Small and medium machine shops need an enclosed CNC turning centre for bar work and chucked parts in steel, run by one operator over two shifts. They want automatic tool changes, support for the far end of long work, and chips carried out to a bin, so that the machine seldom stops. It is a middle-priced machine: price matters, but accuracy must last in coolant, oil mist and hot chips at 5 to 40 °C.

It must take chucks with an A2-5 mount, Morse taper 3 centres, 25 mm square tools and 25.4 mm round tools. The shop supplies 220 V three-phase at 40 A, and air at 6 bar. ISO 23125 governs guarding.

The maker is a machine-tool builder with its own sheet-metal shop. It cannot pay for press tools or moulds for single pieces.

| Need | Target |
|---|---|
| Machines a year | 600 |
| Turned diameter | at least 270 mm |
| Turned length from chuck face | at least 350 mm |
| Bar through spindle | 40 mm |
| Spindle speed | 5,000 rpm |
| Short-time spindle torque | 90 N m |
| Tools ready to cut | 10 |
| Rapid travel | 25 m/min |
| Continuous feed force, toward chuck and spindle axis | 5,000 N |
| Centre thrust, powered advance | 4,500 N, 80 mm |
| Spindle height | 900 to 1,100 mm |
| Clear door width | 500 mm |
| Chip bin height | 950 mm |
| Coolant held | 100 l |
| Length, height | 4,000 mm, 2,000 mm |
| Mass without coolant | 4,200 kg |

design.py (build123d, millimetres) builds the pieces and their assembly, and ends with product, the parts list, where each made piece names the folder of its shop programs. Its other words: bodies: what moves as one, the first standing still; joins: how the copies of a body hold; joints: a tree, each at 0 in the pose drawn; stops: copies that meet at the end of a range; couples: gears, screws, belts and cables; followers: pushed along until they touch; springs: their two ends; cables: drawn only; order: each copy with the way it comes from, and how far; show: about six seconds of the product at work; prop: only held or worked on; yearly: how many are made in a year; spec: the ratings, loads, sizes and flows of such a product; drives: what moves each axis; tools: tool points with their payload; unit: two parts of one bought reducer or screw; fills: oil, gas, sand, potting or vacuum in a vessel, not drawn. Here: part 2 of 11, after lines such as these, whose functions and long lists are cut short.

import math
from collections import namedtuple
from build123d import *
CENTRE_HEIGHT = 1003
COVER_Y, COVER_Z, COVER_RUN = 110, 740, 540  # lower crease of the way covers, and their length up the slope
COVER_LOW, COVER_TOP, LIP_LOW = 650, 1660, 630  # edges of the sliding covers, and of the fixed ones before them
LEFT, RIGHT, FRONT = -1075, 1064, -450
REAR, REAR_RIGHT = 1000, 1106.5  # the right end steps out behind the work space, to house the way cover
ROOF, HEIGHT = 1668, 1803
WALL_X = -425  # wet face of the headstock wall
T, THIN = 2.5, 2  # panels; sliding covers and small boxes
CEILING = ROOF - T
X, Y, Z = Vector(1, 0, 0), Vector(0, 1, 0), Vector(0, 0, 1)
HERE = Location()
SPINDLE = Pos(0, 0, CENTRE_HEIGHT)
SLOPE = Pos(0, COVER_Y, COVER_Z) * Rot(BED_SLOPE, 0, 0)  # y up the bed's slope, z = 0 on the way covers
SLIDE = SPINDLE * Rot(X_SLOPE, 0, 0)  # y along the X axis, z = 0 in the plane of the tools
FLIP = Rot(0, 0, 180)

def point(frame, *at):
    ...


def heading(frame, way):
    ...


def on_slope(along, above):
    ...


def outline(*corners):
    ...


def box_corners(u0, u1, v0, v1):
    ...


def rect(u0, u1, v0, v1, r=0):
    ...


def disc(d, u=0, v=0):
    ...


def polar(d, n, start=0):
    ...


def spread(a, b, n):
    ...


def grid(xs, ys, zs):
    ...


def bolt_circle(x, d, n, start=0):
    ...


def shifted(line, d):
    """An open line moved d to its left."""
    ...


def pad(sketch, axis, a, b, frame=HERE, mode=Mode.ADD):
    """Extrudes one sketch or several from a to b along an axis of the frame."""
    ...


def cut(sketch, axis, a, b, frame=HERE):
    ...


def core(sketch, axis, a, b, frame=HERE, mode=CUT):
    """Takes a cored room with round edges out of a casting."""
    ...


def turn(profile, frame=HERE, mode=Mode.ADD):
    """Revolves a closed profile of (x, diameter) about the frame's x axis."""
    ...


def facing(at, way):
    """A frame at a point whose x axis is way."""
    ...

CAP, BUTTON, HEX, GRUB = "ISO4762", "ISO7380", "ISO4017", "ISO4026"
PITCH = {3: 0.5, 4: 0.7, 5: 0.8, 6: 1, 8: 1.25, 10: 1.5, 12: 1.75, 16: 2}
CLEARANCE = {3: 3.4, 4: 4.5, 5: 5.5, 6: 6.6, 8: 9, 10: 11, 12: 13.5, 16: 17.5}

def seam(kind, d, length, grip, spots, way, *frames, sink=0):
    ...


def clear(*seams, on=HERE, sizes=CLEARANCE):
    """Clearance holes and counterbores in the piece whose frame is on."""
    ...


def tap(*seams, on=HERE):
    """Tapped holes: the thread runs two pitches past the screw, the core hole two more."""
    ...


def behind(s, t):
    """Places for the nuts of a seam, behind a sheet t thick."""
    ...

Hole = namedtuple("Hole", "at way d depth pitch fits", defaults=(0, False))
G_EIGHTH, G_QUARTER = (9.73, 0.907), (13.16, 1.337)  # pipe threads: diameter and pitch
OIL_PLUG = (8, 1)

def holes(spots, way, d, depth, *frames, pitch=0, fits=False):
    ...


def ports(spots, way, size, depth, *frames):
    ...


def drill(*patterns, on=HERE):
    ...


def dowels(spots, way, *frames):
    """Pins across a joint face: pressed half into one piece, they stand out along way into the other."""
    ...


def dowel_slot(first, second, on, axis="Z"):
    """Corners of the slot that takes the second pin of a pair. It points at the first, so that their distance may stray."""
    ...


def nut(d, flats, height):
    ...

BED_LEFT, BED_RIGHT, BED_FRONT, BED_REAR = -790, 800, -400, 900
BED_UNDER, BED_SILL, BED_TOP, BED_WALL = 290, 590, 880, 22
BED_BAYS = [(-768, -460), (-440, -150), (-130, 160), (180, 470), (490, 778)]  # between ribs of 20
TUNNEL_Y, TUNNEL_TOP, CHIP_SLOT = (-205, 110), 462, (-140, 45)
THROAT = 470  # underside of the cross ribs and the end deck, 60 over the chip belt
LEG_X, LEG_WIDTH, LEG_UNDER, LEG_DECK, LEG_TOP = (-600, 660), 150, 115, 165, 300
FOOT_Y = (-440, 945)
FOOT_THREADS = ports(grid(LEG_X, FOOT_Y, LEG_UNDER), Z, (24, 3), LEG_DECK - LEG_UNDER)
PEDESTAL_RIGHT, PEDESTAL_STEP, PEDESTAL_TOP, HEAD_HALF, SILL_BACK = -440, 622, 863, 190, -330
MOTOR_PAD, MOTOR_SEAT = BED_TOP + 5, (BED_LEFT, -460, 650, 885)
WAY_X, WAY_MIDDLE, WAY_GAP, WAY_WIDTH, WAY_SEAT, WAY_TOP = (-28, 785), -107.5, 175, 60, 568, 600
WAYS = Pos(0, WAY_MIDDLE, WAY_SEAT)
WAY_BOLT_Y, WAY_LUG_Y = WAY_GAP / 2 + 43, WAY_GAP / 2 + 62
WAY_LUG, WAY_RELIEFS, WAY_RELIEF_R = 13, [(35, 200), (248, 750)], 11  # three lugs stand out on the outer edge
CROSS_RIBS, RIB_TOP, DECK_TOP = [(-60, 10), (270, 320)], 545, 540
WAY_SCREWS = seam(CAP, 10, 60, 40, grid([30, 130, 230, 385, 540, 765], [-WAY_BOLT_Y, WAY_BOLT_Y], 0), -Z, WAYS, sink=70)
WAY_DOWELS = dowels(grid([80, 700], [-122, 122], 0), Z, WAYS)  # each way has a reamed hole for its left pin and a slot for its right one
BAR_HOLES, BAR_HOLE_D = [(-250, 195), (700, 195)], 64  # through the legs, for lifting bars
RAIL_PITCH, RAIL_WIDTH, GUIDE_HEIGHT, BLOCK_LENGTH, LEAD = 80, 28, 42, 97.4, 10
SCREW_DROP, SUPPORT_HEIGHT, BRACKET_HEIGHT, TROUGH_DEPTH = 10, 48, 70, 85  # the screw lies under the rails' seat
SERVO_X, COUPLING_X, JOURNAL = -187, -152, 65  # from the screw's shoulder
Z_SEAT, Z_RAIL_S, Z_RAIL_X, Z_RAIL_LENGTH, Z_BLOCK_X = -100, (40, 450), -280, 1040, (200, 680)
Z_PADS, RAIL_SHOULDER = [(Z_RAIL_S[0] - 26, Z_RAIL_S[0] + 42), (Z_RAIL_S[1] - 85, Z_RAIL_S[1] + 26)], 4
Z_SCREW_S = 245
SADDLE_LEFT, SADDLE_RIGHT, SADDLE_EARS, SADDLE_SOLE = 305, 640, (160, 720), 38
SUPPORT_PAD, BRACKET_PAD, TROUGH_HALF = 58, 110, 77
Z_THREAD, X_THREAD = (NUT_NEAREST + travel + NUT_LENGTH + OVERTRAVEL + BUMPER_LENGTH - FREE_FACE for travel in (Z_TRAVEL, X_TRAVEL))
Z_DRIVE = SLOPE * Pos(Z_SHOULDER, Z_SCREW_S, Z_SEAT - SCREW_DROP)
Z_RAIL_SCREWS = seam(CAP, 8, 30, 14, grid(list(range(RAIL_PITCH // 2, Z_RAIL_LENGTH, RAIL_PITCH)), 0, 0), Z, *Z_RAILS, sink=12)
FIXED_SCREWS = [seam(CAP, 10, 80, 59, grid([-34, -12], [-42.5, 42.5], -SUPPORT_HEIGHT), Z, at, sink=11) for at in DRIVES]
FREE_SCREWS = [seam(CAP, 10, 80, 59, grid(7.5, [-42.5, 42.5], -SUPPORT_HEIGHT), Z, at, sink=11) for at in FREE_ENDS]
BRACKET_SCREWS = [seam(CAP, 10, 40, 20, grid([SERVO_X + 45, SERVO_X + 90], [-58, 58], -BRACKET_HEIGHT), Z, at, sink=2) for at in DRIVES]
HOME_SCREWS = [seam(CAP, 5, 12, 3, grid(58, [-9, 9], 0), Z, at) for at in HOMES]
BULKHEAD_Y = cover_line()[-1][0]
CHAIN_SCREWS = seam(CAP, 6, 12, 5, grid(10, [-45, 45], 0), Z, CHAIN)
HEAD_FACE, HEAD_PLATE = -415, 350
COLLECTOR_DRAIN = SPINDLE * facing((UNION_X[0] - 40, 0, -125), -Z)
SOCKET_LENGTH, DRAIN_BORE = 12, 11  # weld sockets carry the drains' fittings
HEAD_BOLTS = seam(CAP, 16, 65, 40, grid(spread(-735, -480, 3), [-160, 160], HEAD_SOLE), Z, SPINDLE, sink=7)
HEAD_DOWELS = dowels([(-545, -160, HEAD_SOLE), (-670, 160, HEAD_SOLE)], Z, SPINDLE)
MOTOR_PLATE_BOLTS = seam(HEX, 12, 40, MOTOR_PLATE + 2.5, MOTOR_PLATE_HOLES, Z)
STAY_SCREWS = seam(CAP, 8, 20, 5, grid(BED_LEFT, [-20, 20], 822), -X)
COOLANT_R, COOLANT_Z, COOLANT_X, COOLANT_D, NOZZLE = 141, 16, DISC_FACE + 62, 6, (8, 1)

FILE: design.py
# ---- Sizes of the tailstock
TAIL_X, TAIL_SPLIT, TAIL_FLATS, TAIL_RANGE = (268, 498), 790, 106, (-240, 268)
QUILL_D, QUILL_X, QUILL_STROKE = 70, (236, 470), 95
MT3_D, MT3_TAPER, MT3_LENGTH = 23.825, 0.0502, 81
CLAMP_PLATE, TONGUE = 20, 18
QUILL_CYLINDER = SPINDLE * Pos(TAIL_X[1], 0, 0)
TAIL_CLAMP_BOLTS = seam(HEX, 16, 90, 72, grid([TAIL_X[0] + 65, TAIL_X[1] - 65], WAY_MIDDLE, WAY_SEAT), Z)
CLAMP_BOLT_SEATS = holes([at + Z * (TAIL_CLAMP_BOLTS.grip + 2) for at, _ in TAIL_CLAMP_BOLTS.holes], -Z, 30, 2)
TAIL_BOLTS = seam(CAP, 12, 60, 40, grid([TAIL_X[0] + 25, TAIL_X[1] - 25], [-170, 28], TAIL_SPLIT), Z)
TAIL_LEDGES = [(*edges, TAIL_SPLIT - CENTRE_HEIGHT + TAIL_BOLTS.grip, TAIL_SPLIT - CENTRE_HEIGHT + 60) for edges in ((-200, -156), (15, 60))]
TAIL_DOWELS = dowels(grid([TAIL_X[0] + 22, TAIL_X[1] - 22], -70, TAIL_SPLIT), Z)
TAIL_REAMED, TAIL_DOWEL_SLOT = TAIL_DOWELS.sliding[:1], dowel_slot(*TAIL_DOWELS.sliding, SPINDLE)
QUILL_NIPPLE = SPINDLE * Rot(-45, 0, 0) * facing((TAIL_X[0] + 150, 0, TAIL_FLATS / 2 - 2), Z)
QUILL_GREASE = holes([(3, 0, 0)], -X, 14, 3, QUILL_NIPPLE) + ports([(0, 0, 0)], -X, NOZZLE, 17, QUILL_NIPPLE)
QUILL_KEY_X, QUILL_WIPER_X = TAIL_X[0] + 100, TAIL_X[0] - 10
QUILL_KEYWAY = (QUILL_KEY_X + 54, 120, 10.1)  # it runs out at the rear, and ends 7 behind the seal at full stroke
BREATHER = SPINDLE * Rot(-135, 0, 0) * facing((QUILL_X[1] + 1, 0, TAIL_FLATS / 2 - 3), Z)  # vents and drains the room behind the quill
QUILL_VENT = holes([(4, 0, 0)], -X, 14, 4, BREATHER) + ports([(0, 0, 0)], -X, NOZZLE, 16, BREATHER)
# A wedge gib, drawn up before the clamp bolts, presses the base's tongue against the rear way's ground edge
GIB_ANGLE, GIB_WIDTH, GIB_Z = 20, 22, (WAY_TOP - 20, WAY_TOP - 4)
GIB_SCREWS = seam(CAP, 8, 45, 32, grid([TAIL_X[0] + 60, TAIL_X[1] - 60], WAY_MIDDLE - (WAY_GAP - GIB_WIDTH) / 2, GIB_Z[1]), Z,
                  sink=TAIL_SPLIT - GIB_Z[1] - 32)
QUILL_CAP_SCREWS = seam(CAP, 5, 25, 16, bolt_circle(TAIL_X[0], 84, 4, 45), -X, SPINDLE, sink=8)
QUILL_KEY_SCREW = seam(GRUB, 10, 16, -7, [(QUILL_KEY_X, 0, TAIL_FLATS / 2 + 1)], Z, SPINDLE)
QUILL_CYLINDER_SCREWS = seam(CAP, 8, 30, 16, bolt_circle(0, 88, 4, 45), X, QUILL_CYLINDER)
WAY_STOPS = seam(CAP, 8, 16, 0, grid([TAIL_X[0] + TAIL_RANGE[0] - 6.5, TAIL_X[1] + TAIL_RANGE[1] + 6.5], [-WAY_LUG_Y, WAY_LUG_Y], WAY_TOP - WAY_SEAT), Z, WAYS)

# ---- Sizes of the tool setter
SETTER = SLIDE * Pos(-370, -270, -140)  # it swings about this frame's y
SETTER_ARM, SETTER_SWING = 280, 60
SETTER_WALL, SETTER_FACE, SETTER_CASE = WALL_X - SETTER.position.X, 58, 110
SETTER_PAD = (-97, -8, -46, 46, 10)  # machined on the bed's pedestal, it stands through the wall
SETTER_STOPS = [(-63, 56), (-63, -48)]
SETTER_CABLE = (SETTER_WALL, -31, 75)
SETTER_SCREWS = seam(CAP, 6, 50, 37, grid(SETTER_WALL, [-85, -20], [-34, 34]), X, SETTER, sink=SETTER_FACE - SETTER_WALL - 37)
DOCK_FACE, DOCK_W, DOCK_SOCKET_D = HEAD_FACE + 60, [186, 222], 28
DOCK_SOCKETS = holes(grid(DOCK_FACE, 0, DOCK_W), -X, DOCK_SOCKET_D, 14, SLIDE)
DOCK_SCREWS = seam(CAP, 6, 25, 15, grid(HEAD_FACE, 0, DOCK_W), X, SLIDE, sink=50)


# ---- Sizes of the enclosure
OPENING, SILL_TOP, PANEL_LOW, LEFT_TOP = (-300, 288), 716, 692, 1615
CHAMFER_X, CHAMFER_Z = 982, (746, 826)
HEADER_X, HEADER_Y, HEADER_SLOT, LIP_Z = (-980, 435), (-220, -20), 1688, 1630
GUTTER_X, GUTTER_Y, GUTTER_Z = (-1086, 968), -510, (648, 725)
APRON_X, APRON_Y, APRON_LOW, APRON_NOTCH = (LEFT - 2 * T, 966), -470, 178, 295
HOOD_X, HOOD_Y, HOOD_Z = -1340, (-440, 420), (752, 822, 1614.5)
DOOR_X, DOOR_Y, DOOR_Z, DOOR_BACK, DOOR_TRAVEL = (-959, -295), -490, (700, 1648), -240, 600
DOOR_LAP = 20  # its edge runs 17 over the right panel; its top is cut back this far
WINDOW = (-687, -457, 1156, 1489, 25)
PANE, PANE_SIZE = 10, (-922, -328, 985, 1599, 10)
GUIDE_ROD = (-468, 712)
ROLLER_X, ROLLER_Y, ROLLER_Z, HANGER_X = (-880, -380), -180, 1716, (-945, -325)
FLANGE, WIPER_GAP, WIPER_X = 25, 6, -310
PANEL_ROOM = 3  # at the free end of a long panel, behind a lap
LIP_Y = COVER_Y - WIPER_GAP
SIDE_SPLIT = LIP_Y - 2 * T
# Each sliding way cover hangs by its top flange on one slipper, and a second one holds its lower edge to the wiper
COVER_FLANGE, SLIPPER_LENGTH = 20, 30
UPPER_LEDGE, LOWER_LEDGE, SLIPPER_BEVEL = COVER_TOP - THIN - 0.2, COVER_LOW - 1, 3
SLIPPERS = [Pos(x, 0, 0) for x in (WIPER_X - 8 - SLIPPER_LENGTH, SADDLE_RIGHT + 15)]
UPPER_SLIPPER_SCREWS = seam(BUTTON, 5, 12, T, grid([8, 22], BULKHEAD_Y + COVER_FLANGE + 9, CEILING), Z, *SLIPPERS)
LOWER_SLIPPER_SCREWS = [seam(BUTTON, 5, 12, T, grid([8, 22], LIP_Y, LIP_LOW + 10), -Y, at) for at in SLIPPERS]
INSIDE = FRONT + T
GUTTER_STAYS = grid([-1040, -112, 810], INSIDE, 662)
SILL_SCREWS = seam(BUTTON, 8, 16, T, grid(spread(-740, 760, 6), -360, BED_SILL), Z)
GUTTER_SCREWS = seam(BUTTON, 6, 70, INSIDE - GUTTER_Y, GUTTER_STAYS, -Y)
APRON_SCREWS = seam(BUTTON, 6, 10, T, grid(spread(-1010, 920, 6), -458.5, GUTTER_Z[0]), Z)
LEFT_FRONT_SCREWS = seam(BUTTON, 6, 10, T, grid(spread(-1030, -340, 4), INSIDE, 704), -Y)
RIGHT_FRONT_SCREWS = seam(BUTTON, 6, 10, T, grid(spread(330, 940, 4), INSIDE, 704), -Y)
WALL_SCREWS = seam(BUTTON, 8, 16, T, grid(WALL_X - T, [-215, 60], [620, 700]), X)
ACCESS_CORNERS = [(-230, 1014), (-292, 1014), (-347, 895), (-240, 800)]
ACCESS_SCREWS = seam(BUTTON, 6, 10, T, [(WALL_X, *at) for at in ACCESS_CORNERS], X)
WALL_BLANK = seam(BUTTON, 6, 10, 0, [(WALL_X, 337, 1271)], X)  # these screws shut spare holes
WIPER_BLANK = seam(BUTTON, 5, 8, 0, [(WIPER_X - 30, LIP_Y - T, 675), (WALL_X + 12, LIP_Y - T, 665)], -Y)
RAIL_SCREW_Z = 800
REAR_RAIL_SCREWS = seam(CAP, 8, 16, 4, grid(spread(-740, 760, 6), BED_REAR, RAIL_SCREW_Z), Y)
REAR_SCREWS = seam(BUTTON, 6, 10, T, grid(spread(-1020, 1010, 7), REAR - T, 860), Y)
# The bay pan and the belt guard shut the back of the machine on both sides of the bed
BAY_FLOOR, GUARD_TOP = 595, RAIL_SCREW_Z + 20
BAY_BED_SCREWS = seam(BUTTON, 6, 12, T, grid(BED_RIGHT, spread(250, 850, 3), BAY_FLOOR + 22), X)
BAY_SIDE_SCREWS = seam(BUTTON, 6, 10, T, grid(REAR_RIGHT - T, spread(150, 850, 3), BAY_FLOOR + 22), X)
BAY_RAIL_SCREWS, GUARD_RAIL_SCREWS = (seam(BUTTON, 6, 10, 4, grid(xs, BED_REAR, RAIL_SCREW_Z), Y) for xs in ([850, 1050], [-1020, -840]))
GUARD_BED_SCREWS = seam(BUTTON, 6, 12, T, grid(BED_LEFT, BED_REAR - 20, spread(310, 730, 3)), -X)
GUARD_GROMMET = facing((-832, BED_REAR - T, 370), Y)
REAR_SIDE_SCREWS = seam(BUTTON, 6, 10, T, grid([LEFT + 15, REAR_RIGHT - 15], REAR - T, spread(920, 1620, 3)), Y)
ROOF_SCREWS = seam(BUTTON, 6, 10, T, grid([LEFT + 15, REAR_RIGHT - 15], spread(140, 940, 3), CEILING) + grid(spread(-960, 960, 5), REAR - 15, CEILING)
                   + grid(WALL_X - 15, [60, 520], CEILING) + grid(spread(520, 1020, 3), -200, CEILING), Z)
RIGHT_END_SCREWS = seam(BUTTON, 6, 10, T, grid(RIGHT - T, [FRONT + 15, SIDE_SPLIT - 15], spread(880, 1620, 3)), X)
RIGHT_HATCH = (-370, 10, 900, 1500)
RIGHT_HATCH_SCREWS = seam(BUTTON, 6, 10, T, grid(RIGHT, RIGHT_HATCH[:2], spread(*RIGHT_HATCH[2:], 3)), X)
REAR_HATCH = (60, 900, 980, 1580)
REAR_HATCH_SCREWS = seam(BUTTON, 6, 10, T, grid(spread(*REAR_HATCH[:2], 3), REAR, REAR_HATCH[2:]), Y)
MOTOR_HATCH = (470, 950, 760, 1210)  # to the spindle motor, its belt and its tensioner
MOTOR_HATCH_SCREWS = seam(BUTTON, 6, 10, T, grid(LEFT, MOTOR_HATCH[:2], spread(*MOTOR_HATCH[2:], 3)), -X)
RAMP_SCREWS = seam(BUTTON, 6, 10, T, grid(CHAMFER_X - T, [-280, 50], 718), X)
SKIRT_SCREWS = seam(BUTTON, 6, 10, T, grid(LEFT, spread(-400, 950, 4), 663), -X)
SKIRT_APRON_SCREWS = seam(BUTTON, 6, 10, T, grid(LEFT - T, -430, [230, 590]), -X)
HOOD_SCREWS = [seam(BUTTON, 6, 10, 2 * T, grid(LEFT + T, HOOD_Y[0] + 15, spread(850, 1550, 3)), -X),
               seam(BUTTON, 6, 10, T, grid(LEFT, HOOD_Y[1] - 15, spread(850, 1550, 3)), -X)]
HOOD_MIDDLE = (HOOD_X + LEFT) / 2
CLEATS = [Pos(HOOD_MIDDLE, HOOD_Y[0] + T, HOOD_Z[2]), Pos(HOOD_MIDDLE, HOOD_Y[1] - T, HOOD_Z[2]) * FLIP]
HOOD_LID_SCREWS = seam(BUTTON, 6, 10, T, grid([-45, 30, 110], 15, 0), Z, *CLEATS)
HOOD_HATCH = (-300, 300, 870, 1540)
HOOD_LAP, HOOD_LAP_LOW = 18, 1110  # the hatch laps round the front corner
HOOD_HATCH_SCREWS = seam(BUTTON, 6, 10, T, grid(HOOD_X, HOOD_HATCH[:2], HOOD_HATCH[2:]), -X)
DRAIN = Pos(-1122, HOOD_Y[0], 783) * Rot(0, 35, 0)
WALL_SEAM, WALL_PLUG = CENTRE_HEIGHT + HEAD_PLATE / 2 + 1, Pos(WALL_X, -269, 1066)
TRUNK_X, TRUNK_LINE = (473.5, 1057.5), [(-420, 1703), (-300, 1738), (-100, 1738)]
CABLE_WAY = (-470, -190, 1595, 1625, 12)  # through the rear panel into the cabinet
HEADER_WAY, RAMP_WAY, RAIL_WAY, SERVICE_HOLES = (-600, -60), (900, -280), (-60, 945), (1150, 1400)  # holes for cables and hoses
RAMP_TOP, RAMP_FALL = (CHAMFER_X - T, 700), 7 / 8
RAMP_HOLE = facing((*RAMP_WAY, RAMP_TOP[1] - RAMP_FALL * (RAMP_TOP[0] - RAMP_WAY[0])), (Z - X * RAMP_FALL).normalized())
RAMP_SLOPE = facing((RAMP_TOP[0], 0, RAMP_TOP[1]), (X + Z * RAMP_FALL).normalized())
RAMP_BLANKS = seam(BUTTON, 6, 8, 0, grid(-75, [-115, 80], T), Z, RAMP_SLOPE)  # they shut spare holes
RAMP_FOOT, CHEEK_TOP, SILL_EDGE = 510, 840, -335  # sill, ramp and its two cheeks are one welded pan, bedded in sealant on the bed's end
RAMP_BED_SCREWS = seam(BUTTON, 6, 12, T, grid(BED_RIGHT, [-300, -170, -40, 70, 140], RAMP_FOOT + 12), X)
CHEEK_SCREWS = seam(BUTTON, 5, 8, T, [(x, LIP_Y - T, z) for x, z in ((825, 650), (825, 722), (930, 722))], -Y)
QUILL_HOSE_LOOP = grid([680, 740], -400, 940)  # slack for the tailstock's whole travel
RAMP_HOSES = [(12, -9, -4), (12, 9, -4), (6, 0, 11)]  # diameter and place in the seal: the quill's two hoses and the gun's air
HEADER_GROMMET = facing((*HEADER_WAY, CEILING), Z)
SPOUTS, SPOUT_WIDTH, SPOUT_HEIGHT = [Pos(x, INSIDE - 2 * T, GUTTER_Z[0]) for x in (-390, 600)], 40, 22  # the gutter drains through the sill
SHIELD_LINE = [(INSIDE + T + 1, SILL_TOP), (SILL_EDGE, 678), (SILL_EDGE, BED_SILL + 12)]
SHIELD_RIBS = [Pos(x, 0, 0) for x in (OPENING[1] + 7, 420, BED_RIGHT - FLANGE)]
SHIELD_TOP = facing((0, *SHIELD_LINE[0]), (Vector(0, *SHIELD_LINE[1]) - Vector(0, *SHIELD_LINE[0])).normalized())
SHIELD_SCREWS = seam(BUTTON, 6, 10, T, grid([40, 95], -15, 0), Z, *[at * SHIELD_TOP for at in SHIELD_RIBS])
DRIP_RAIL_SCREWS = seam(BUTTON, 6, 8, T, grid(RIGHT - T, spread(-380, 40, 3), 866), -X)
JAMB_PLUG = facing((OPENING[1], FRONT + 15, 1175), -X)
JAMB_SCREW = seam(BUTTON, 6, 8, 0, [(OPENING[1], FRONT + 15, 896)], -X)
GUN_AIR_WAY = (420, 1101)  # through the front panel into the pendant's lower arm
SMALL_GROMMETS = [*[Pos(REAR_RIGHT - T, 640, z) for z in SERVICE_HOLES], facing((GUN_AIR_WAY[0], FRONT, GUN_AIR_WAY[1]), Y)]
RAIL_GROMMET = facing((*RAIL_WAY, 826), Z)
EARTH_SCREW = seam(HEX, 8, 16, 1.5, [(-300, BED_REAR, 370)], Y)
EARTH_LUG = Plane(EARTH_SCREW.holes[0][0], Z, Y).location
HEADER_SCREWS = seam(BUTTON, 6, 10, T, grid(spread(-940, 395, 5), HEADER_Y[1] + 15, ROOF), Z)
HEADER_COVER = (-405, -190, -215, -60)
HEADER_COVER_SCREWS = seam(BUTTON, 6, 10, 6, grid([-390, -205], [-150, -75], HEIGHT), Z)
TRUNK_SCREWS = seam(BUTTON, 6, 10, T, grid(spread(510, 1020, 3), -85, ROOF), Z)
TRACK_SCREWS = seam(BUTTON, 6, 10, 4, grid(spread(-900, 240, 5), -198, ROOF), Z)
STOP_D = 18
DOOR_STOPS = [Pos(HANGER_X[0] - STOP_D / 2, -192, ROOF + 4), Pos(HANGER_X[1] + DOOR_TRAVEL + STOP_D / 2, -192, ROOF + 4)]
DOOR_STOP_SCREWS = seam(CAP, 8, 45, 34, [(0, 0, -4)], Z, *DOOR_STOPS)
PANE_SCREWS = seam(BUTTON, 6, 20, T + PANE, grid([-902, -625, -348], DOOR_Y + T + PANE, [1062, 1579]) + grid([-902, -792, -348], DOOR_Y + T + PANE, 1296), -Y)
DOOR_GUIDE_SCREWS = seam(BUTTON, 6, 12, T, grid([-902, -625, -348], DOOR_Y + T, 733), -Y)
HANGER_SCREWS = seam(BUTTON, 6, 10, T, grid(spread(-930, -338, 4), DOOR_BACK + T, 1673), -Y)
ROLLER_SCREWS = seam(CAP, 8, 30, 20, grid(ROLLER_X, ROLLER_Y, ROLLER_Z), Y)
HANDLE, HANDLE_SPAN = Pos(-373, DOOR_Y, 1158), 296
HANDLE_SCREWS = seam(CAP, 8, 30, 2 * T + PANE, grid(0, 0, [-HANDLE_SPAN / 2, HANDLE_SPAN / 2]), Y, HANDLE)
INTERLOCK = Pos(225, -120, ROOF)
LOCK_BOLT, LOCK_BOLT_D, LOCK_BOLT_Y, LOCK_STROKE = (20, 64), 8, (-17, -3), 9  # it shoots through a window in the tongue
INTERLOCK_SCREWS = seam(CAP, 6, 50, 42, grid([70, 170], 0, 0), Z, INTERLOCK)
LOCK_PLATE = 6  # under the roof, it takes the knock of the closing door and the pull on its lock
TONGUE_X, TONGUE_Z = (-620, -410), (1700, 1755)  # a channel, whose web takes the pull on the locked door in its own plane
TONGUE_SCREWS = seam(BUTTON, 6, 8, 3, grid(spread(TONGUE_X[0] + 15, TONGUE_X[1] - 15, 3), ROLLER_Y, 1712), Y)
LAMP = Pos(-10, -80, CEILING)
LAMP_SCREWS = seam(CAP, 5, 12, 4, grid([-210, 210], 0, 0), -Z, LAMP)

# ---- Sizes of the pendant
PENDANT_X, PENDANT_Y, PENDANT_Z = (367, 838), (-630, -545), (1153, 1660)
ARM_X, ARM_TOP, PIVOT, WASHER = (370, 470), CEILING + 40, (420, -585), CEILING - PENDANT_Z[1]
LOWER_ARM_TOP = PENDANT_Z[0] - WASHER
FASCIA = PENDANT_Y[0] + T
SCREEN, KEYPAD = (505, 810, 1401, 1629), (502, 812, 1180, 1374)
KEY_PITCH, KEY_ROW, KEY_WIDTH, KEY_HEIGHT = 22.8, 17.3, 16, 11
# blocks of keys: x and z of the first, columns and rows, and for other than the usual keys their pitch and width
KEY_BLOCKS = {"reset": (527, 1364, 1, 1, 0, 38), "power": (561, 1364, 2, 1), "function": (515, 1344, 4, 2), "jog": (514, 1306, 5, 3, 17.5, 12),
              "override": (515, 1239, 4, 4), "display": (610, 1356, 4, 2), "cursor": (624, 1314, 3, 3, 20.5, 12), "letter": (609, 1256, 6, 5),
              "mode": (701, 1363, 1, 6), "action": (727, 1363, 4, 6), "number": (750, 1256, 3, 5)}
GREEN_BUTTONS, RED_BUTTONS = ([facing((x, PENDANT_Y[0], z), -Y) for z in (1517, 1199)] for x in (410, 465))
STOP_BUTTON, HANDWHEEL = (facing((437.5, PENDANT_Y[0], z), -Y) for z in (1421, 1306))
BEACON = facing((803, -588, PENDANT_Z[1]), Z)
TRAY_X, TRAY_Y, TRAY_Z, TRAY_FOOT = (582, 814), (-714, -560), 905, 847
TRAY_MIDDLE = sum(TRAY_X) / 2
GUN, AIR_COUPLING = Pos(538, -630, 798), Pos(ARM_X[1], -590, 1126)
SWIVEL, SWIVEL_RADIUS = 60, 26
SWIVEL_PIN = seam(GRUB, 6, 16, 9, [(PIVOT[0] + SWIVEL_RADIUS, PIVOT[1], CEILING)], -Z)
FASCIA_SCREWS = seam(BUTTON, 4, 8, T, grid(spread(380, 825, 4), FASCIA, [1163, 1650]) + grid([377, 828], FASCIA, [1326, 1487]), -Y)
SCREEN_POST, SCREEN_FLANGE = 70, 2  # the screen stands on the case's back
SCREEN_SEAT = PENDANT_Y[1] - THIN - SCREEN_POST
SCREEN_SCREWS, SCREEN_POST_SCREWS = (seam(BUTTON, 4, 8, grip, grid([SCREEN[0] + 30, SCREEN[1] - 50], y, [SCREEN[2] - 6, SCREEN[3] + 6]), way)
                                     for grip, y, way in ((SCREEN_FLANGE, SCREEN_SEAT, -Y), (THIN, SCREEN_SEAT + SCREEN_POST, Y)))
SCREEN_POSTS = behind(SCREEN_SCREWS, 0)
KEYPAD_SCREWS = seam(BUTTON, 4, 8, T, grid([605, 708], FASCIA, 1382), -Y)
PIVOTS = [facing((*PIVOT, CEILING), -Z), facing((*PIVOT, LOWER_ARM_TOP), Z)]
PIVOT_D, SPRING_ROOM, PIVOT_FLANGE = 14, 1.4, 3  # the bolt draws the bush tight on the arm; a disc spring under its flange gives the friction
PIVOT_SHANK = WASHER + THIN + SPRING_ROOM
PIVOT_BOLTS = [seam(CAP, 10, 25, PIVOT_SHANK + PIVOT_FLANGE, [(0, 0, 0)], X, at) for at in PIVOTS]
ARM_HOLES = holes([(PIVOT[0] - 28, PIVOT[1], CEILING)], Z, 20, 4) + holes([(*PIVOT, CEILING)], Z, CLEARANCE[10], 4)
GUN_PORT = ports([(0, 0, 0)], -X, G_QUARTER, 4, AIR_COUPLING)
UPPER_ARM_SCREWS = seam(CAP, 8, 16, T, grid([ARM_X[0] + 25, ARM_X[1] - 25], [-400, -270], CEILING), -Z)
LOWER_ARM_SCREWS = seam(CAP, 8, 16, T, grid([ARM_X[0] + 25, ARM_X[1] - 25], FRONT, [1080, 1122]), Y)
TRAY_SCREWS = seam(BUTTON, 5, 10, T, grid([TRAY_MIDDLE - 105, TRAY_MIDDLE, TRAY_MIDDLE + 105], -580, PENDANT_Z[0]), -Z)
SHELF_TAB_SCREWS = seam(BUTTON, 6, 10, THIN, grid([TRAY_MIDDLE - 52, TRAY_MIDDLE + 52], TRAY_Y[1] - T, TRAY_FOOT + 12), -Y)

# ---- Sizes of the chip conveyor
CONVEYOR_Y, CASING, TROUGH_Z, TAIL_END = (-190, 95), 3, (LEG_TOP, 450), -600
INCLINE, NECK = 60, 30
CONVEYOR_IN = (CONVEYOR_Y[0] + CASING, CONVEYOR_Y[1] - CASING)
CONVEYOR_MIDDLE, CONVEYOR_HALF = sum(CONVEYOR_Y) / 2, (CONVEYOR_Y[1] - CONVEYOR_Y[0]) / 2


def rise(start, z, angle):
    return (start[0] + (z - start[1]) / math.tan(math.radians(angle)), z)


FLOOR_BEND, LID_BEND, SPOUT_Z, CONVEYOR_END = (1233, TROUGH_Z[0]), (1104.5, THROAT + 2 + CASING), 1205, 2128
FLOOR_LINE = [(TAIL_END, TROUGH_Z[1]), (TAIL_END, TROUGH_Z[0]), FLOOR_BEND, rise(FLOOR_BEND, SPOUT_Z, INCLINE)]
SHOULDER = rise(LID_BEND, 1478, INCLINE)
LID_LINE = [LID_BEND, SHOULDER, rise(SHOULDER, 1606, NECK), (2060, 1606)]
END_LINE, END_LAP = [LID_LINE[-1], (CONVEYOR_END, 1488), (CONVEYOR_END, SPOUT_Z)], 30
HORN_TOP = TUNNEL_TOP - 2  # the head outweighs the trough: a horn at the tail of each side bears under the tunnel's cast roof
HORN_LINE = [(TAIL_END + 110, TROUGH_Z[1]), (TAIL_END + 80, HORN_TOP), (TAIL_END + 30, HORN_TOP)]
BELT_LIFT = 68  # of the loop's middle over the floor, which the returning cleats sweep
BELT_FOOT = shifted(FLOOR_LINE[1:], BELT_LIFT)[1]
BELT_KNEE = rise(BELT_FOOT, 1284, INCLINE)
BELT_LINE = [(TAIL_END + 80, BELT_FOOT[1]), BELT_FOOT, BELT_KNEE, rise(BELT_KNEE, 1435, NECK)]
BELT_BEND, BELT_HALF, BELT_PLATE, BELT_WING, CLEAT_LINKS = 160, 135, 5, 21, 4
BELT_PITCH, ROLLER_D, ROLLER_WIDTH, LINK_HEIGHT, LINK_T = 31.75, 19.05, 9.5, 15, 2  # a conveyor chain C2052 on each edge of the belt
SPROCKET_TEETH, SPROCKET_TIP, SPROCKET_WIDTH, SPROCKET_HUB, SPROCKET_LENGTH = 8, 93, 8.9, 56, 32
SPROCKET_D, ROLLER_SEAT, TOOTH_FLANK = BELT_PITCH / math.sin(math.pi / SPROCKET_TEETH), 9.6, 38  # pitch circle, radius of a seat, and its flanks' angle
SPROCKET_FACE = BELT_HALF - LINK_T - (ROLLER_WIDTH - SPROCKET_WIDTH) / 2
CONVEYOR_SHAFT_D, JOURNAL_D, SPROCKET_KEY, SPROCKET_KEY_SEAT, SPROCKET_KEYWAY = 30, 25, 22, 11, (8, 18.3)  # keyed shaft 30
SPROCKET_KEY_X = [side * (SPROCKET_FACE - SPROCKET_LENGTH / 2) for side in (-1, 1)]
TRACK_T, TRACK_WIDTH, TRACK_END, HOLD_DOWN_REACH = 5, 16, 100, 280  # flat bars on which the chains' rollers run
TRACK_UNDER, TRACK_OVER = -(ROLLER_D + TRACK_T) / 2 - 0.1, (ROLLER_D + TRACK_T) / 2 + 1  # their middles, from a run of the chain
TRACKS = [Pos(0, y + side * TRACK_WIDTH / 2, 0) for y, side in zip(CONVEYOR_IN, (1, -1))]
TAIL_SHAFT = Pos(BELT_LINE[0][0], CONVEYOR_MIDDLE, BELT_LINE[0][1])
TAIL_BUSHES = [TAIL_SHAFT * facing(way * CONVEYOR_HALF, way) for way in (-Y, Y)]  # they come off outward, and the shaft follows
TAIL_BUSH_X, TAIL_BUSH_D, TAIL_BUSH_FLANGE, TAIL_BUSH_FLOOR, TAIL_SEAL_X = (-9.5, 12), 40, 6, 10, -6.5
TAIL_BUSH_SCREWS = [seam(BUTTON, 5, 10, TAIL_BUSH_FLANGE, bolt_circle(0, 54, 3, 90), X, at) for at in TAIL_BUSHES]
HEAD_SHAFT = Pos(BELT_LINE[-1][0], CONVEYOR_MIDDLE, BELT_LINE[-1][1]) * Rot(0, -NECK, 0)  # x up the neck
TAKE_UPS = [HEAD_SHAFT * turned * Pos(0, -CONVEYOR_HALF, 0) for turned in (HERE, Rot(180, 0, 0))]  # -y points outward
TAKE_UP_PLATE = 8
GEAR_MOTOR = TAKE_UPS[0] * Pos(0, -TAKE_UP_PLATE, 0)
HEAD_BEARING = TAKE_UPS[1] * Pos(0, -TAKE_UP_PLATE, 0)
MOTOR_AXIS = (-88, -20)
SPROCKETS = [at * facing(-way * SPROCKET_FACE, way) for at in (HEAD_SHAFT, TAIL_SHAFT) for way in (Y, -Y)]  # their hubs point inward
SPROCKET_SCREWS = [seam(GRUB, 5, 10, 0, [(20, 0, SPROCKET_HUB / 2)], Z, *pair) for pair in (SPROCKETS[:2], SPROCKETS[2:])]
TAKE_UP_HOLES = grid([-85, 70], 0, [-72, 72])
TAKE_UP_BOLTS = [seam(HEX, 8, 20, TAKE_UP_PLATE, TAKE_UP_HOLES, -Y, at) for at in TAKE_UPS]
GEAR_MOTOR_BOLTS = seam(HEX, 8, 16, 9, grid([-54, 54], 0, [-54, 54]), -Y, GEAR_MOTOR)
TAKE_UP_END = -330
TAKE_UP_FRAME, TAKE_UP_BAR = (TAKE_UP_END - 16, 105, 107), (6, 40)
JACK_SCREWS = seam(HEX, 12, 100, 84, [(TAKE_UP_FRAME[0], -27, 0)], -X, *TAKE_UPS)
HEAD_BEARING_BOLTS = seam(HEX, 12, 20, 13, grid(0, 0, [-49.5, 49.5]), -Y, HEAD_BEARING)
CONVEYOR_SCREWS = seam(CAP, 8, 16, CASING, grid(BED_RIGHT, [-140, 40], 496), X)
CHUTE_X, CHUTE_Z = (FLOOR_LINE[-1][0] + 10, CONVEYOR_END - CASING), (1068, SPOUT_Z + 38)
END_SCREW_X = CONVEYOR_END - 17
CHUTE_SCREWS = [seam(BUTTON, 5, 12, grip, [(x, y, SPOUT_Z + 28)], way) for y, way in zip(CONVEYOR_IN, (-Y, Y))
                for x, grip in ((1945, CASING), (END_SCREW_X, CASING + THIN))]
END_COVER_SCREWS = [seam(BUTTON, 5, 8, THIN, [(END_SCREW_X, y, 1290), (2056, y, 1580)], way) for y, way in zip(CONVEYOR_Y, (-Y, Y))]
LIFTING_EYES = [HEAD_SHAFT * Pos(-70, y, TAKE_UP_FRAME[2] + 12) for y in (-CONVEYOR_HALF - 8, CONVEYOR_HALF)]
PAN_DRAIN = facing((900, -175, TROUGH_Z[0] - 20), -Z)
DRAIN_FITTINGS = [at * Pos(SOCKET_LENGTH, 0, 0) for at in (COLLECTOR_DRAIN, PAN_DRAIN)]

# ---- Sizes of the services
GAUGE_WINDOW, GAUGE_X, REDUCER_X, GAUGE_Z, GAUGE_BACK = (-938, -806, 434, 592, 25), -903, -846, (468, 532), -425
GAUGES, REDUCERS = ([facing((x, GAUGE_BACK + T, z), -Y) for z in GAUGE_Z] for x in (GAUGE_X, REDUCER_X))
PEDAL_SOCKET = facing((-690, APRON_Y, 432), -Y)
PEDALS, TREADLE_PIVOT = [Pos(-397, -386, 0), Pos(267, -459, 0)], (45, 44)

MANIFOLD = (-935, -815, 430, 570)
MANIFOLD_Y = (GAUGE_BACK + T, GAUGE_BACK + T + 90)
# NG6 subplate to ISO 4401-03, seen on its face with y upward
NG6_PORTS = {"P": (1.25, -10.4, 0), "T": (1.25, 10.4, 0), "A": (-7.55, 0, 0), "B": (9.95, 0, 0)}
NG6_HOLES, NG6_PIN = [(-20.25, -15.5, 0), (20.25, -16.25, 0), (20.25, 16.25, 0), (-20.25, 15.5, 0)], (12.75, -16.25, 0)
SUBPLATES = [Plane((GAUGE_X, MANIFOLD_Y[1], z), -X, Y).location * Pos(-Vector(NG6_PORTS["P"])) for z in GAUGE_Z]  # quill, chuck: port P lies behind the gauge
VALVE_HEIGHT, CHECK_HEIGHT = 42, 40
VALVES = [SUBPLATES[0] * Pos(0, 0, CHECK_HEIGHT), SUBPLATES[1]]  # the quill's stands on a pilot check valve
TANK_X, TANK_Y, TANK_Z = (-470, 530), (-195, 1290), (30, 250)
COOLANT_PUMP = Pos(330, 1130, TANK_Z[1] + T)
POWER_UNIT, OIL_TANK = Pos(-940, 400, 236), (110, 300, 315)  # half width, half length and height
LUBE_PUMP, AIR_UNIT = Pos(REAR_RIGHT, 800, 1050), Pos(REAR_RIGHT, 800, 1350)
GAUGE_PLATE_X = (-954, -790)
GAUGE_PLATE_SCREWS = seam(BUTTON, 6, 10, T, grid(GAUGE_PLATE_X, APRON_Y + T, [408, 563]), -Y)
MANIFOLD_SCREWS = seam(BUTTON, 6, 12, T, grid([-868, -825], GAUGE_BACK + T, [445, 560]), -Y)
VALVE_SCREWS = [seam(CAP, 5, grip + 8, grip, NG6_HOLES, Z, at) for at, grip in zip(SUBPLATES, (CHECK_HEIGHT + VALVE_HEIGHT, VALVE_HEIGHT))]
SHELF_SCREWS = seam(CAP, 10, 25, 6, grid(BED_LEFT, [200, 400, 600], 560), -X)
POWER_UNIT_SCREWS = seam(CAP, 8, 16, 5, grid([-80, 80], [-OIL_TANK[1] - 20, OIL_TANK[1] + 20], 0), Z, POWER_UNIT)
TANK_WHEELS = [facing((x, y, 50), way) for x, way in zip(TANK_X, (-X, X)) for y in (-40, 1190)]
TANK_WHEEL_SCREWS = [seam(CAP, 10, 40, 30, [(0, 0, 0)], X, *pair) for pair in (TANK_WHEELS[:2], TANK_WHEELS[2:])]
TANK_LID_SCREWS = seam(BUTTON, 6, 10, T, grid([TANK_X[0] + 15, TANK_X[1] - 15], [960, 1240], TANK_Z[1]), Z)
TANK_BED_SCREWS = seam(CAP, 8, 16, T, grid([-400, 460], BED_REAR, 320), Y)
COOLANT_PUMP_SCREWS = seam(CAP, 6, 20, 10, [(*at, 0) for at in polar(115, 4, 45)], Z, COOLANT_PUMP)
LUBE_SCREWS = seam(CAP, 6, 12, 4, grid(0, [-95, 95], 110), X, LUBE_PUMP)
AIR_SCREWS = seam(CAP, 6, 12, 4, grid(0, [-50, 50], 85), X, AIR_UNIT)
WELD_NUTS = [at for s in (LUBE_SCREWS, AIR_SCREWS, PANE_SCREWS, COOLANT_PUMP_SCREWS) for at in behind(s, T)]
TANK_SCREEN_Y = 930  # chips stay before it, the pump stands behind

# The inlet rises behind both reducing valves. From each a gallery runs to its pressure switch, past the drilling between its gauge and port P.
# A leaves at the right, B at the left, and both T ports fall into one return.
# The reducing valves' third ports share a drain of their own to the tank
OIL_D, GALLERY_D, RISER_D, PORT_DEPTH = 6, 8, 11, 12.5
RELIEF_Y, GALLERY_Y, RETURN_Y, WORK_Y, INLET_Y = (MANIFOLD_Y[0] + depth for depth in (20, 34, 48, 62, 77))
REDUCER_DEPTH, RETURN_X = 49, -872
VALVE_PORTS = {name: [point(at, spot) for at in SUBPLATES] for name, spot in NG6_PORTS.items()}
WORK_PORTS = [(facing((x, WORK_Y, VALVE_PORTS[name][k].Z), way), VALVE_PORTS[name][k]) for k in (1, 0) for name, x, way in zip("BA", MANIFOLD, (-X, X))]
BANJOS = [at * Rot(angle, 0, 0) for (at, _), angle in zip(WORK_PORTS, (135, 45, -90, -90))]  # the chuck's nipples point up and back, the quill's down
INLET_PORT, RETURN_PORT, RELIEF_PORT = (facing((*at, MANIFOLD[2]), -Z) for at in ((REDUCER_X, INLET_Y), (RETURN_X, RETURN_Y), (REDUCER_X, RELIEF_Y)))
PRESSURE_SWITCHES = [facing((MANIFOLD[0], GALLERY_Y, z), -X) for z in GAUGE_Z]
OIL_PLUGS = [facing((MANIFOLD[0], RETURN_Y, at.Z), -X) for at in VALVE_PORTS["T"]]
MANIFOLD_PORTS = (ports([(0, 0, 0)], -X, G_QUARTER, PORT_DEPTH, *GAUGES, *BANJOS, *PRESSURE_SWITCHES, INLET_PORT, RETURN_PORT, RELIEF_PORT)
                  + ports([(0, 0, 0)], -X, OIL_PLUG, 10, *OIL_PLUGS) + ports([(0, 0, 0)], -X, (20, 1.5), 15, *REDUCERS))
MANIFOLD_HOLES = (
    MANIFOLD_PORTS + holes([(0, 0, 0)], -X, 16, 40, *REDUCERS, fits=True) + holes([(0, 0, 0)], -X, 10, REDUCER_DEPTH, *REDUCERS, fits=True)
    + holes([(0, 0, 0)], -X, RISER_D, GAUGE_Z[1] + OIL_D - MANIFOLD[2], INLET_PORT) + holes([(0, 0, 0)], -X, OIL_D, GAUGE_Z[1] - MANIFOLD[2], RELIEF_PORT)
    + holes([(-REDUCER_DEPTH, 0, 0)], -X, OIL_D, INLET_Y - MANIFOLD_Y[0] - REDUCER_DEPTH, *REDUCERS)
    + holes([(0, 0, 0)], -X, GALLERY_D, REDUCER_X - MANIFOLD[0], *PRESSURE_SWITCHES) + holes([(0, 0, 0)], -X, OIL_D, RETURN_Y - MANIFOLD_Y[0], *GAUGES)
    + [Hole(at, -Y, OIL_D, at.Y - y + OIL_D) for name, y in (("P", RETURN_Y), ("T", RETURN_Y), ("A", WORK_Y), ("B", WORK_Y)) for at in VALVE_PORTS[name]]
    + [Hole(at.position, heading(at, -X), GALLERY_D, abs(port.X - at.position.X) + 1) for at, port in WORK_PORTS]
    + holes([(0, 0, 0)], -X, OIL_D, RETURN_X - MANIFOLD[0], *OIL_PLUGS) + holes([(0, 0, 0)], -X, RISER_D, VALVE_PORTS["T"][1].Z + 4 - MANIFOLD[2], RETURN_PORT)
    + holes([NG6_PIN], -Z, 4, 5, *SUBPLATES))

# ---- Sizes of the cabinet
CABINET_X, CABINET_Y, CABINET_Z = (-980, -60), (1005, 1285), (520, 1640)
CABINET_RIM = 22
CABINET_ARMS = [Pos(x, BED_REAR, CABINET_Z[0]) for x in (-745, -140)]
BACKPLATE_RAIL = 6  # the backplate's feet stand on two tapped rails
BACKPLATE, BACKPLATE_FOOT, BACKPLATE_Z = CABINET_Y[0] + 24, CABINET_Y[0] + THIN + BACKPLATE_RAIL, (570, 1586)
BACKPLATE_RAILS = [Pos(x, BACKPLATE_FOOT, 0) for x in (CABINET_X[0] + 40, CABINET_X[1] - 40)]
HINGE_AT = (CABINET_X[0] - 9, CABINET_Y[1] + 1)
CABINET_HINGES = [Pos(*HINGE_AT, z) for z in (700, 1460)]
CABINET_LOCK = facing((CABINET_X[1] - 55, CABINET_Y[1] + 21, 1080), Y)
ISOLATOR, ISOLATOR_SHAFT = facing((CABINET_X[1], 1075, 1500), X), 77
FANS = [facing((CABINET_X[1], 1150, 720), X), facing((CABINET_X[0], 1150, 1525), -X)]  # in at the bottom, out over the drives: 600 W warm 170 m3/h by 11 K
ENTRY_T, ENTRY_Y, ENTRY_Z = 22, BACKPLATE + 25, (CABLE_WAY[2] + CABLE_WAY[3]) / 2  # the cables run straight from ENTRY_Y through their sealing plate
ENTRY_SCREWS = seam(CAP, 5, 25, ENTRY_T, grid([CABLE_WAY[0] - 11, CABLE_WAY[1] + 11], CABINET_Y[0] + THIN, [ENTRY_Z - 12, ENTRY_Z + 12]), Y)
# the units on the backplate: x, z, width, height, depth; the spindle drive has 120 free above and below it
UNITS = {"spindle": (-790, 1350, 180, 330, 232), "z": (-610, 1420, 110, 260, 200), "x": (-470, 1420, 110, 260, 200), "index": (-350, 1420, 70, 168, 180),
         "conveyor": (-260, 1420, 72, 143, 138), "breaker": (-175, 1500, 76, 130, 92), "supply": (-230, 1040, 115, 215, 30), "control": (-590, 1040, 200, 240, 60)}
UNIT_AT = {name: Pos(unit[0], BACKPLATE, unit[1]) for name, unit in UNITS.items()}
UNIT_SCREWS = {name: seam(CAP, 5, 12, 4, grid(0, 0, [7 - unit[3] / 2, unit[3] / 2 - 7]), Y, UNIT_AT[name]) for name, unit in UNITS.items()}
BOARD, BOARD_SIZE, BOARD_T = Pos(-390, BACKPLATE + 10, 1040) * Rot(-90, 0, 0), (160, 110), 1.6
BOARD_HOLES = grid([-74, 0, 74], [-49, 49], 0)
POST_HOLES = ports(BOARD_HOLES, -Z, (3, PITCH[3]), T, BOARD * Pos(0, 0, -10))
BOARD_TERMINALS = {"outputs": [(-38, 48), (38, 48)], "inputs": [(-37, -48), (37, -48)], "supply": [(73, 17)], "link": [(-73, 0)], "sensors": [(-73, -26)]}
FLOOR_GLANDS = [facing((x, 1115, CABINET_Z[0]), -Z) for x in spread(-510, -258, 8)]
MAINS_GLAND = facing((UNITS["breaker"][0], BACKPLATE + 46, CABINET_Z[1]), Z)
RESISTOR_GAP = 30  # its feet leave air between it and the roof
RESISTOR = Pos(-450, 1160, CABINET_Z[1])
RESISTOR_GLAND = facing((-690, 1160, CABINET_Z[1]), Z)
RESISTOR_SCREWS = seam(BUTTON, 5, 10, 2, grid([-190, 190], [-40, 40], 0), Z, RESISTOR)
EARTH_BAR = Pos(-175, BACKPLATE, 720)
EARTH_BAR_SCREWS = seam(BUTTON, 5, 12, 5, grid(0, 0, [-72, 72]), Y, EARTH_BAR)
DOOR_STUD = facing((CABINET_X[0] + 60, CABINET_LOCK.position.Y - THIN, 600), -Y)
DIN_RAIL, DIN_RAIL_HALF = Pos(-555, BACKPLATE, 755), 360
# the devices on the rail: width, height, depth, and the middle of each copy
RAIL_DEVICES = {"contactor": (55, 114, 130, (-328, -272)), "spindle breaker": (54, 85, 75, (-216,)), "axis breaker": (54, 85, 75, (-161, -106)),
                "small breaker": (36, 85, 75, (-60, -23, 14)), "relay": (22.5, 99, 115, (46,)), "terminals": (200, 56, 48, (160,)), "starter": (45, 170, 165, (286, 332))}
CABINET_ARM_SCREWS = seam(CAP, 10, 25, 8, grid([-20, 20], 0, [-150, -105]), Y, *CABINET_ARMS)
CABINET_SCREWS = seam(CAP, 8, 16, THIN, grid(0, [200, 330], 0), Z, *CABINET_ARMS)
BACKPLATE_SCREWS = seam(BUTTON, 6, 8, T, grid(0, 0, spread(BACKPLATE_Z[0] + 30, BACKPLATE_Z[1] - 26, 3)), Y, *BACKPLATE_RAILS)
BOARD_SCREWS = seam(CAP, 3, 6, BOARD_T, BOARD_HOLES, Z, BOARD)
DIN_RAIL_SCREWS = seam(BUTTON, 5, 8, 1, grid([-320, 0, 320], 0, 0), Y, DIN_RAIL)
DUCT_HALF = 165
WIRE_DUCTS = [Pos(*at) for at in grid([-726, -394], BACKPLATE, [630, 875]) + grid(-500, BACKPLATE, 1205)]
WIRE_DUCT_SCREWS = seam(BUTTON, 5, 8, 2, grid([-135, 135], 0, 0), Y, *WIRE_DUCTS)
FAN_SCREWS = [seam(CAP, 4, 16, 12, grid(0, [-95, 95], [-95, 95]), X, at) for at in FANS]
SMALL_WELD_NUTS = [at for s in (TRAY_SCREWS, *CHUTE_SCREWS, RESISTOR_SCREWS) for at in behind(s, THIN)]
GLAND_NUTS = [at * Pos(-T - 5, 0, 0) for at in (WALL_PLUG, PEDAL_SOCKET)] + [at * Pos(-THIN - 5, 0, 0) for at in (*FLOOR_GLANDS, RESISTOR_GLAND)]
PANEL_NUTS = ([at * Pos(-T - 6, 0, 0) for at in (*GREEN_BUTTONS, *RED_BUTTONS, STOP_BUTTON, HANDWHEEL)]
              + [at * Pos(-THIN - 6, 0, 0) for at in (BEACON, ISOLATOR)] + [CABINET_LOCK])


# ---- Bed


def drive_pads(length, place):
    """Pads in a screw's trough for its two supports and the servo's bracket."""
    pad([rect(a, b, -SUPPORT_PAD, SUPPORT_PAD, 6) for a, b in support_spans(length)], "Z", -TROUGH_DEPTH, -SUPPORT_HEIGHT, place)
    pad(rect(SERVO_X, SERVO_X + BRACKET_PAD, -TROUGH_HALF, TROUGH_HALF, 6), "Z", -TROUGH_DEPTH, -BRACKET_HEIGHT, place)


def support_spans(length):
    return [(-52, 4), (length - 14, length + 29)]


def bed_body():
    """The bed before it is drilled."""
    skin, floor, wall = Z_SEAT - 8, Z_SEAT - TROUGH_DEPTH, BED_WALL
    near, far = Z_SCREW_S - 90, Z_SCREW_S + 90
    with BuildPart() as part:
        # rear beam with the slope and the screw's trough, and front beam; their lips lead chips onto the belt
        pad(outline((TUNNEL_Y[1], BED_UNDER), (BED_REAR, BED_UNDER), (BED_REAR, BED_TOP, 10), (630, BED_TOP), on_slope(520, skin),
                    on_slope(far, skin), (*on_slope(far, floor), 8), (*on_slope(near, floor), 8), on_slope(near, skin), (*on_slope(-10, skin), 10),
                    (155, 560, 30), (CHIP_SLOT[1], 482), (CHIP_SLOT[1], TUNNEL_TOP), (TUNNEL_Y[1], TUNNEL_TOP, 8)), "X", BED_LEFT, BED_RIGHT)
        pad(outline((BED_FRONT, BED_UNDER), (TUNNEL_Y[0], BED_UNDER), (TUNNEL_Y[0], TUNNEL_TOP, 8), (CHIP_SLOT[0], TUNNEL_TOP), (CHIP_SLOT[0], 482),
                    (SILL_BACK, BED_SILL), (BED_FRONT, BED_SILL)), "X", BED_LEFT, BED_RIGHT)
        # headstock pedestal, undercut for the sliding way cover
        pad(outline((-260, TUNNEL_TOP), (160, TUNNEL_TOP), (160, PEDESTAL_STEP), (98, PEDESTAL_STEP, 8), (98, 752), (HEAD_HALF, 805), (HEAD_HALF, PEDESTAL_TOP),
                    (-HEAD_HALF, PEDESTAL_TOP), (-260, 740, 40)), "X", BED_LEFT, PEDESTAL_RIGHT)
        pad([disc(36, at.Y, at.Z) for at, _ in WALL_SCREWS.holes], "X", PEDESTAL_RIGHT, WALL_X - T)
        pad(rect(*SETTER_PAD), "X", PEDESTAL_RIGHT - SETTER.position.X, SETTER_WALL, SETTER)
        # cross ribs, end deck and the bearers of the tailstock ways
        pad([*[rect(*span, THROAT, RIB_TOP, 10) for span in CROSS_RIBS],
             outline((580, THROAT), (BED_RIGHT, THROAT), (BED_RIGHT, DECK_TOP), (700, DECK_TOP, 30), (580, 486))], "Y", -300, 160)
        for _, x in CROSS_RIBS:
            pad([outline((30, 530), (165, 530), (165, 602), (140, 602, 12)), outline((-250, 530), (-295, 583, 12), (-325, 583), (-325, 530))], "X", x - 44, x - 6)
        pad([rect(-12, 46, -97, -73, 6), rect(-46, -4, -152, -108, 6)], "Z", RIB_TOP - 25, RIB_TOP + 18)
        pad(rect(620, 745, -80, -56, 6), "Z", TUNNEL_TOP + 20, RIB_TOP)
        pad([rect(side * (WAY_GAP / 2 + 15), side * (WAY_GAP / 2 + WAY_WIDTH), -48, 0) for side in (-1, 1)], "X", *WAY_X, WAYS)
        # cores between the ribs, and the openings that carry them
        rear_core = [(TUNNEL_Y[1] + wall, BED_UNDER + wall), (BED_REAR - wall, BED_UNDER + wall), (BED_REAR - wall, BED_TOP - wall), (600, BED_TOP - wall),
                     on_slope(far + wall, skin - wall - 4), on_slope(far + wall, floor - wall - 4), on_slope(near - wall, floor - wall - 4),
                     on_slope(near - wall, skin - wall - 4), (177, 623), (177, 549), (TUNNEL_Y[1] + wall, 516)]
        front_core = [(BED_FRONT + wall, BED_UNDER - 20), (TUNNEL_Y[0] - wall, BED_UNDER - 20), (TUNNEL_Y[0] - wall, 505), (-336, BED_SILL - wall),
                      (BED_FRONT + wall, BED_SILL - wall)]
        for a, b in BED_BAYS:
            for corners in (rear_core, front_core):
                core(outline(*[(*p, 16) for p in corners]), "X", a, b)
        cut([rect(a + 75, b - 75, 420, 720, 50) for a, b in BED_BAYS], "Y", BED_REAR - wall, BED_REAR)
        cut([rect(a + 60, b - 60, 300, 700, 50) for a, b in BED_BAYS[1:4]], "Z", BED_UNDER, BED_UNDER + wall)
        pedestal_core = [(-232, 560), (-180, TUNNEL_TOP + 28), (72, TUNNEL_TOP + 28), (72, 770), (120, 800), (120, 830), (-120, 830), (-232, 735)]
        core(outline(*[(*p, 14) for p in pedestal_core]), "X", BED_LEFT + wall, PEDESTAL_RIGHT - wall)
        cut(rect(-190, 30, 560, 750, 40), "X", BED_LEFT, BED_LEFT + wall)
        # legs, with a pocket for each levelling screw
        for x in LEG_X:
            a, b = x - LEG_WIDTH / 2, x + LEG_WIDTH / 2
            pad(outline((FOOT_Y[0] - 60, LEG_UNDER, 8), (FOOT_Y[1] + 55, LEG_UNDER, 8), (FOOT_Y[1] + 55, LEG_DECK), (FOOT_Y[1] + 10, 285), (BED_REAR, LEG_TOP),
                        (BED_FRONT, LEG_TOP), (FOOT_Y[0] - 22, 285), (FOOT_Y[0] - 60, LEG_DECK)), "X", a, b)
            cut([rect(a + wall, b - wall, FOOT_Y[0] - 90, BED_FRONT - 5, 12), rect(a + wall, b - wall, BED_REAR + 5, FOOT_Y[1] + 90, 12)], "Z", LEG_DECK, LEG_TOP)
            core(rect(a + wall, b - wall, BED_FRONT + 25, BED_REAR - 25, 12), "Z", LEG_UNDER - 20, LEG_TOP - wall)
            cut([disc(BAR_HOLE_D, *at) for at in BAR_HOLES], "X", a, b)
        # machined pads; the lower rail lies against a shoulder
        pad([rect(*span, skin - 2, Z_SEAT) for span in Z_PADS], "X", Z_RAIL_X - 10, BED_RIGHT, SLOPE)
        pad(rect(Z_PADS[0][0], Z_RAIL_S[0] - RAIL_WIDTH / 2, Z_SEAT, Z_SEAT + RAIL_SHOULDER), "X", Z_RAIL_X - 10, BED_RIGHT, SLOPE)
        drive_pads(Z_THREAD, Z_DRIVE)
        pad(rect(*MOTOR_SEAT), "Z", BED_TOP, MOTOR_PAD)
    return part.part


BED_SEAMS = [Z_RAIL_SCREWS, FIXED_SCREWS[0], FREE_SCREWS[0], BRACKET_SCREWS[0], HOME_SCREWS[0], HEAD_BOLTS, MOTOR_PLATE_BOLTS, STAY_SCREWS,
             SILL_SCREWS, RAMP_BED_SCREWS, WALL_SCREWS, REAR_RAIL_SCREWS, CONVEYOR_SCREWS, SHELF_SCREWS, TANK_BED_SCREWS, CABINET_ARM_SCREWS, CHAIN_SCREWS, EARTH_SCREW,
             SETTER_SCREWS, BAY_BED_SCREWS, GUARD_BED_SCREWS]


def make_bed():
    with BuildPart() as part:
        add(bed_body())
        clear(WAY_SCREWS)
        tap(*BED_SEAMS)
        drill(FOOT_THREADS, HEAD_DOWELS.tight, WAY_DOWELS.tight)
    return part.part


def make_levelling_pad():
    with BuildPart() as part:
        turn([(0, 0), (0, 100), (12, 100, 3), (24, 56), (45, 46), (45, 20.5), (30, 20.5), (30, 0)])
    return part.part


def make_levelling_screw():
    with BuildPart() as part:
        turn([(0, 0), (0, 18), (1, 20), (18, 20), (20, 24), (186, 24), (188, 20), (208, 20), (208, 0)])
        cut([rect(-12, 12, 8, 12).moved(Rot(0, 0, a)) for a in range(0, 360, 90)], "X", 192, 208)  # square 16 for a spanner
    return part.part


def make_levelling_nut():
    return nut(24, 36, 21.5)


def way_reliefs(side):
    """Corners of what is milled away between the lugs."""
    edge = WAY_GAP / 2 + WAY_WIDTH
    return [[(*at, WAY_RELIEF_R) for at in box_corners(*span, side * edge, side * (edge + 3 * WAY_LUG))] for span in WAY_RELIEFS]
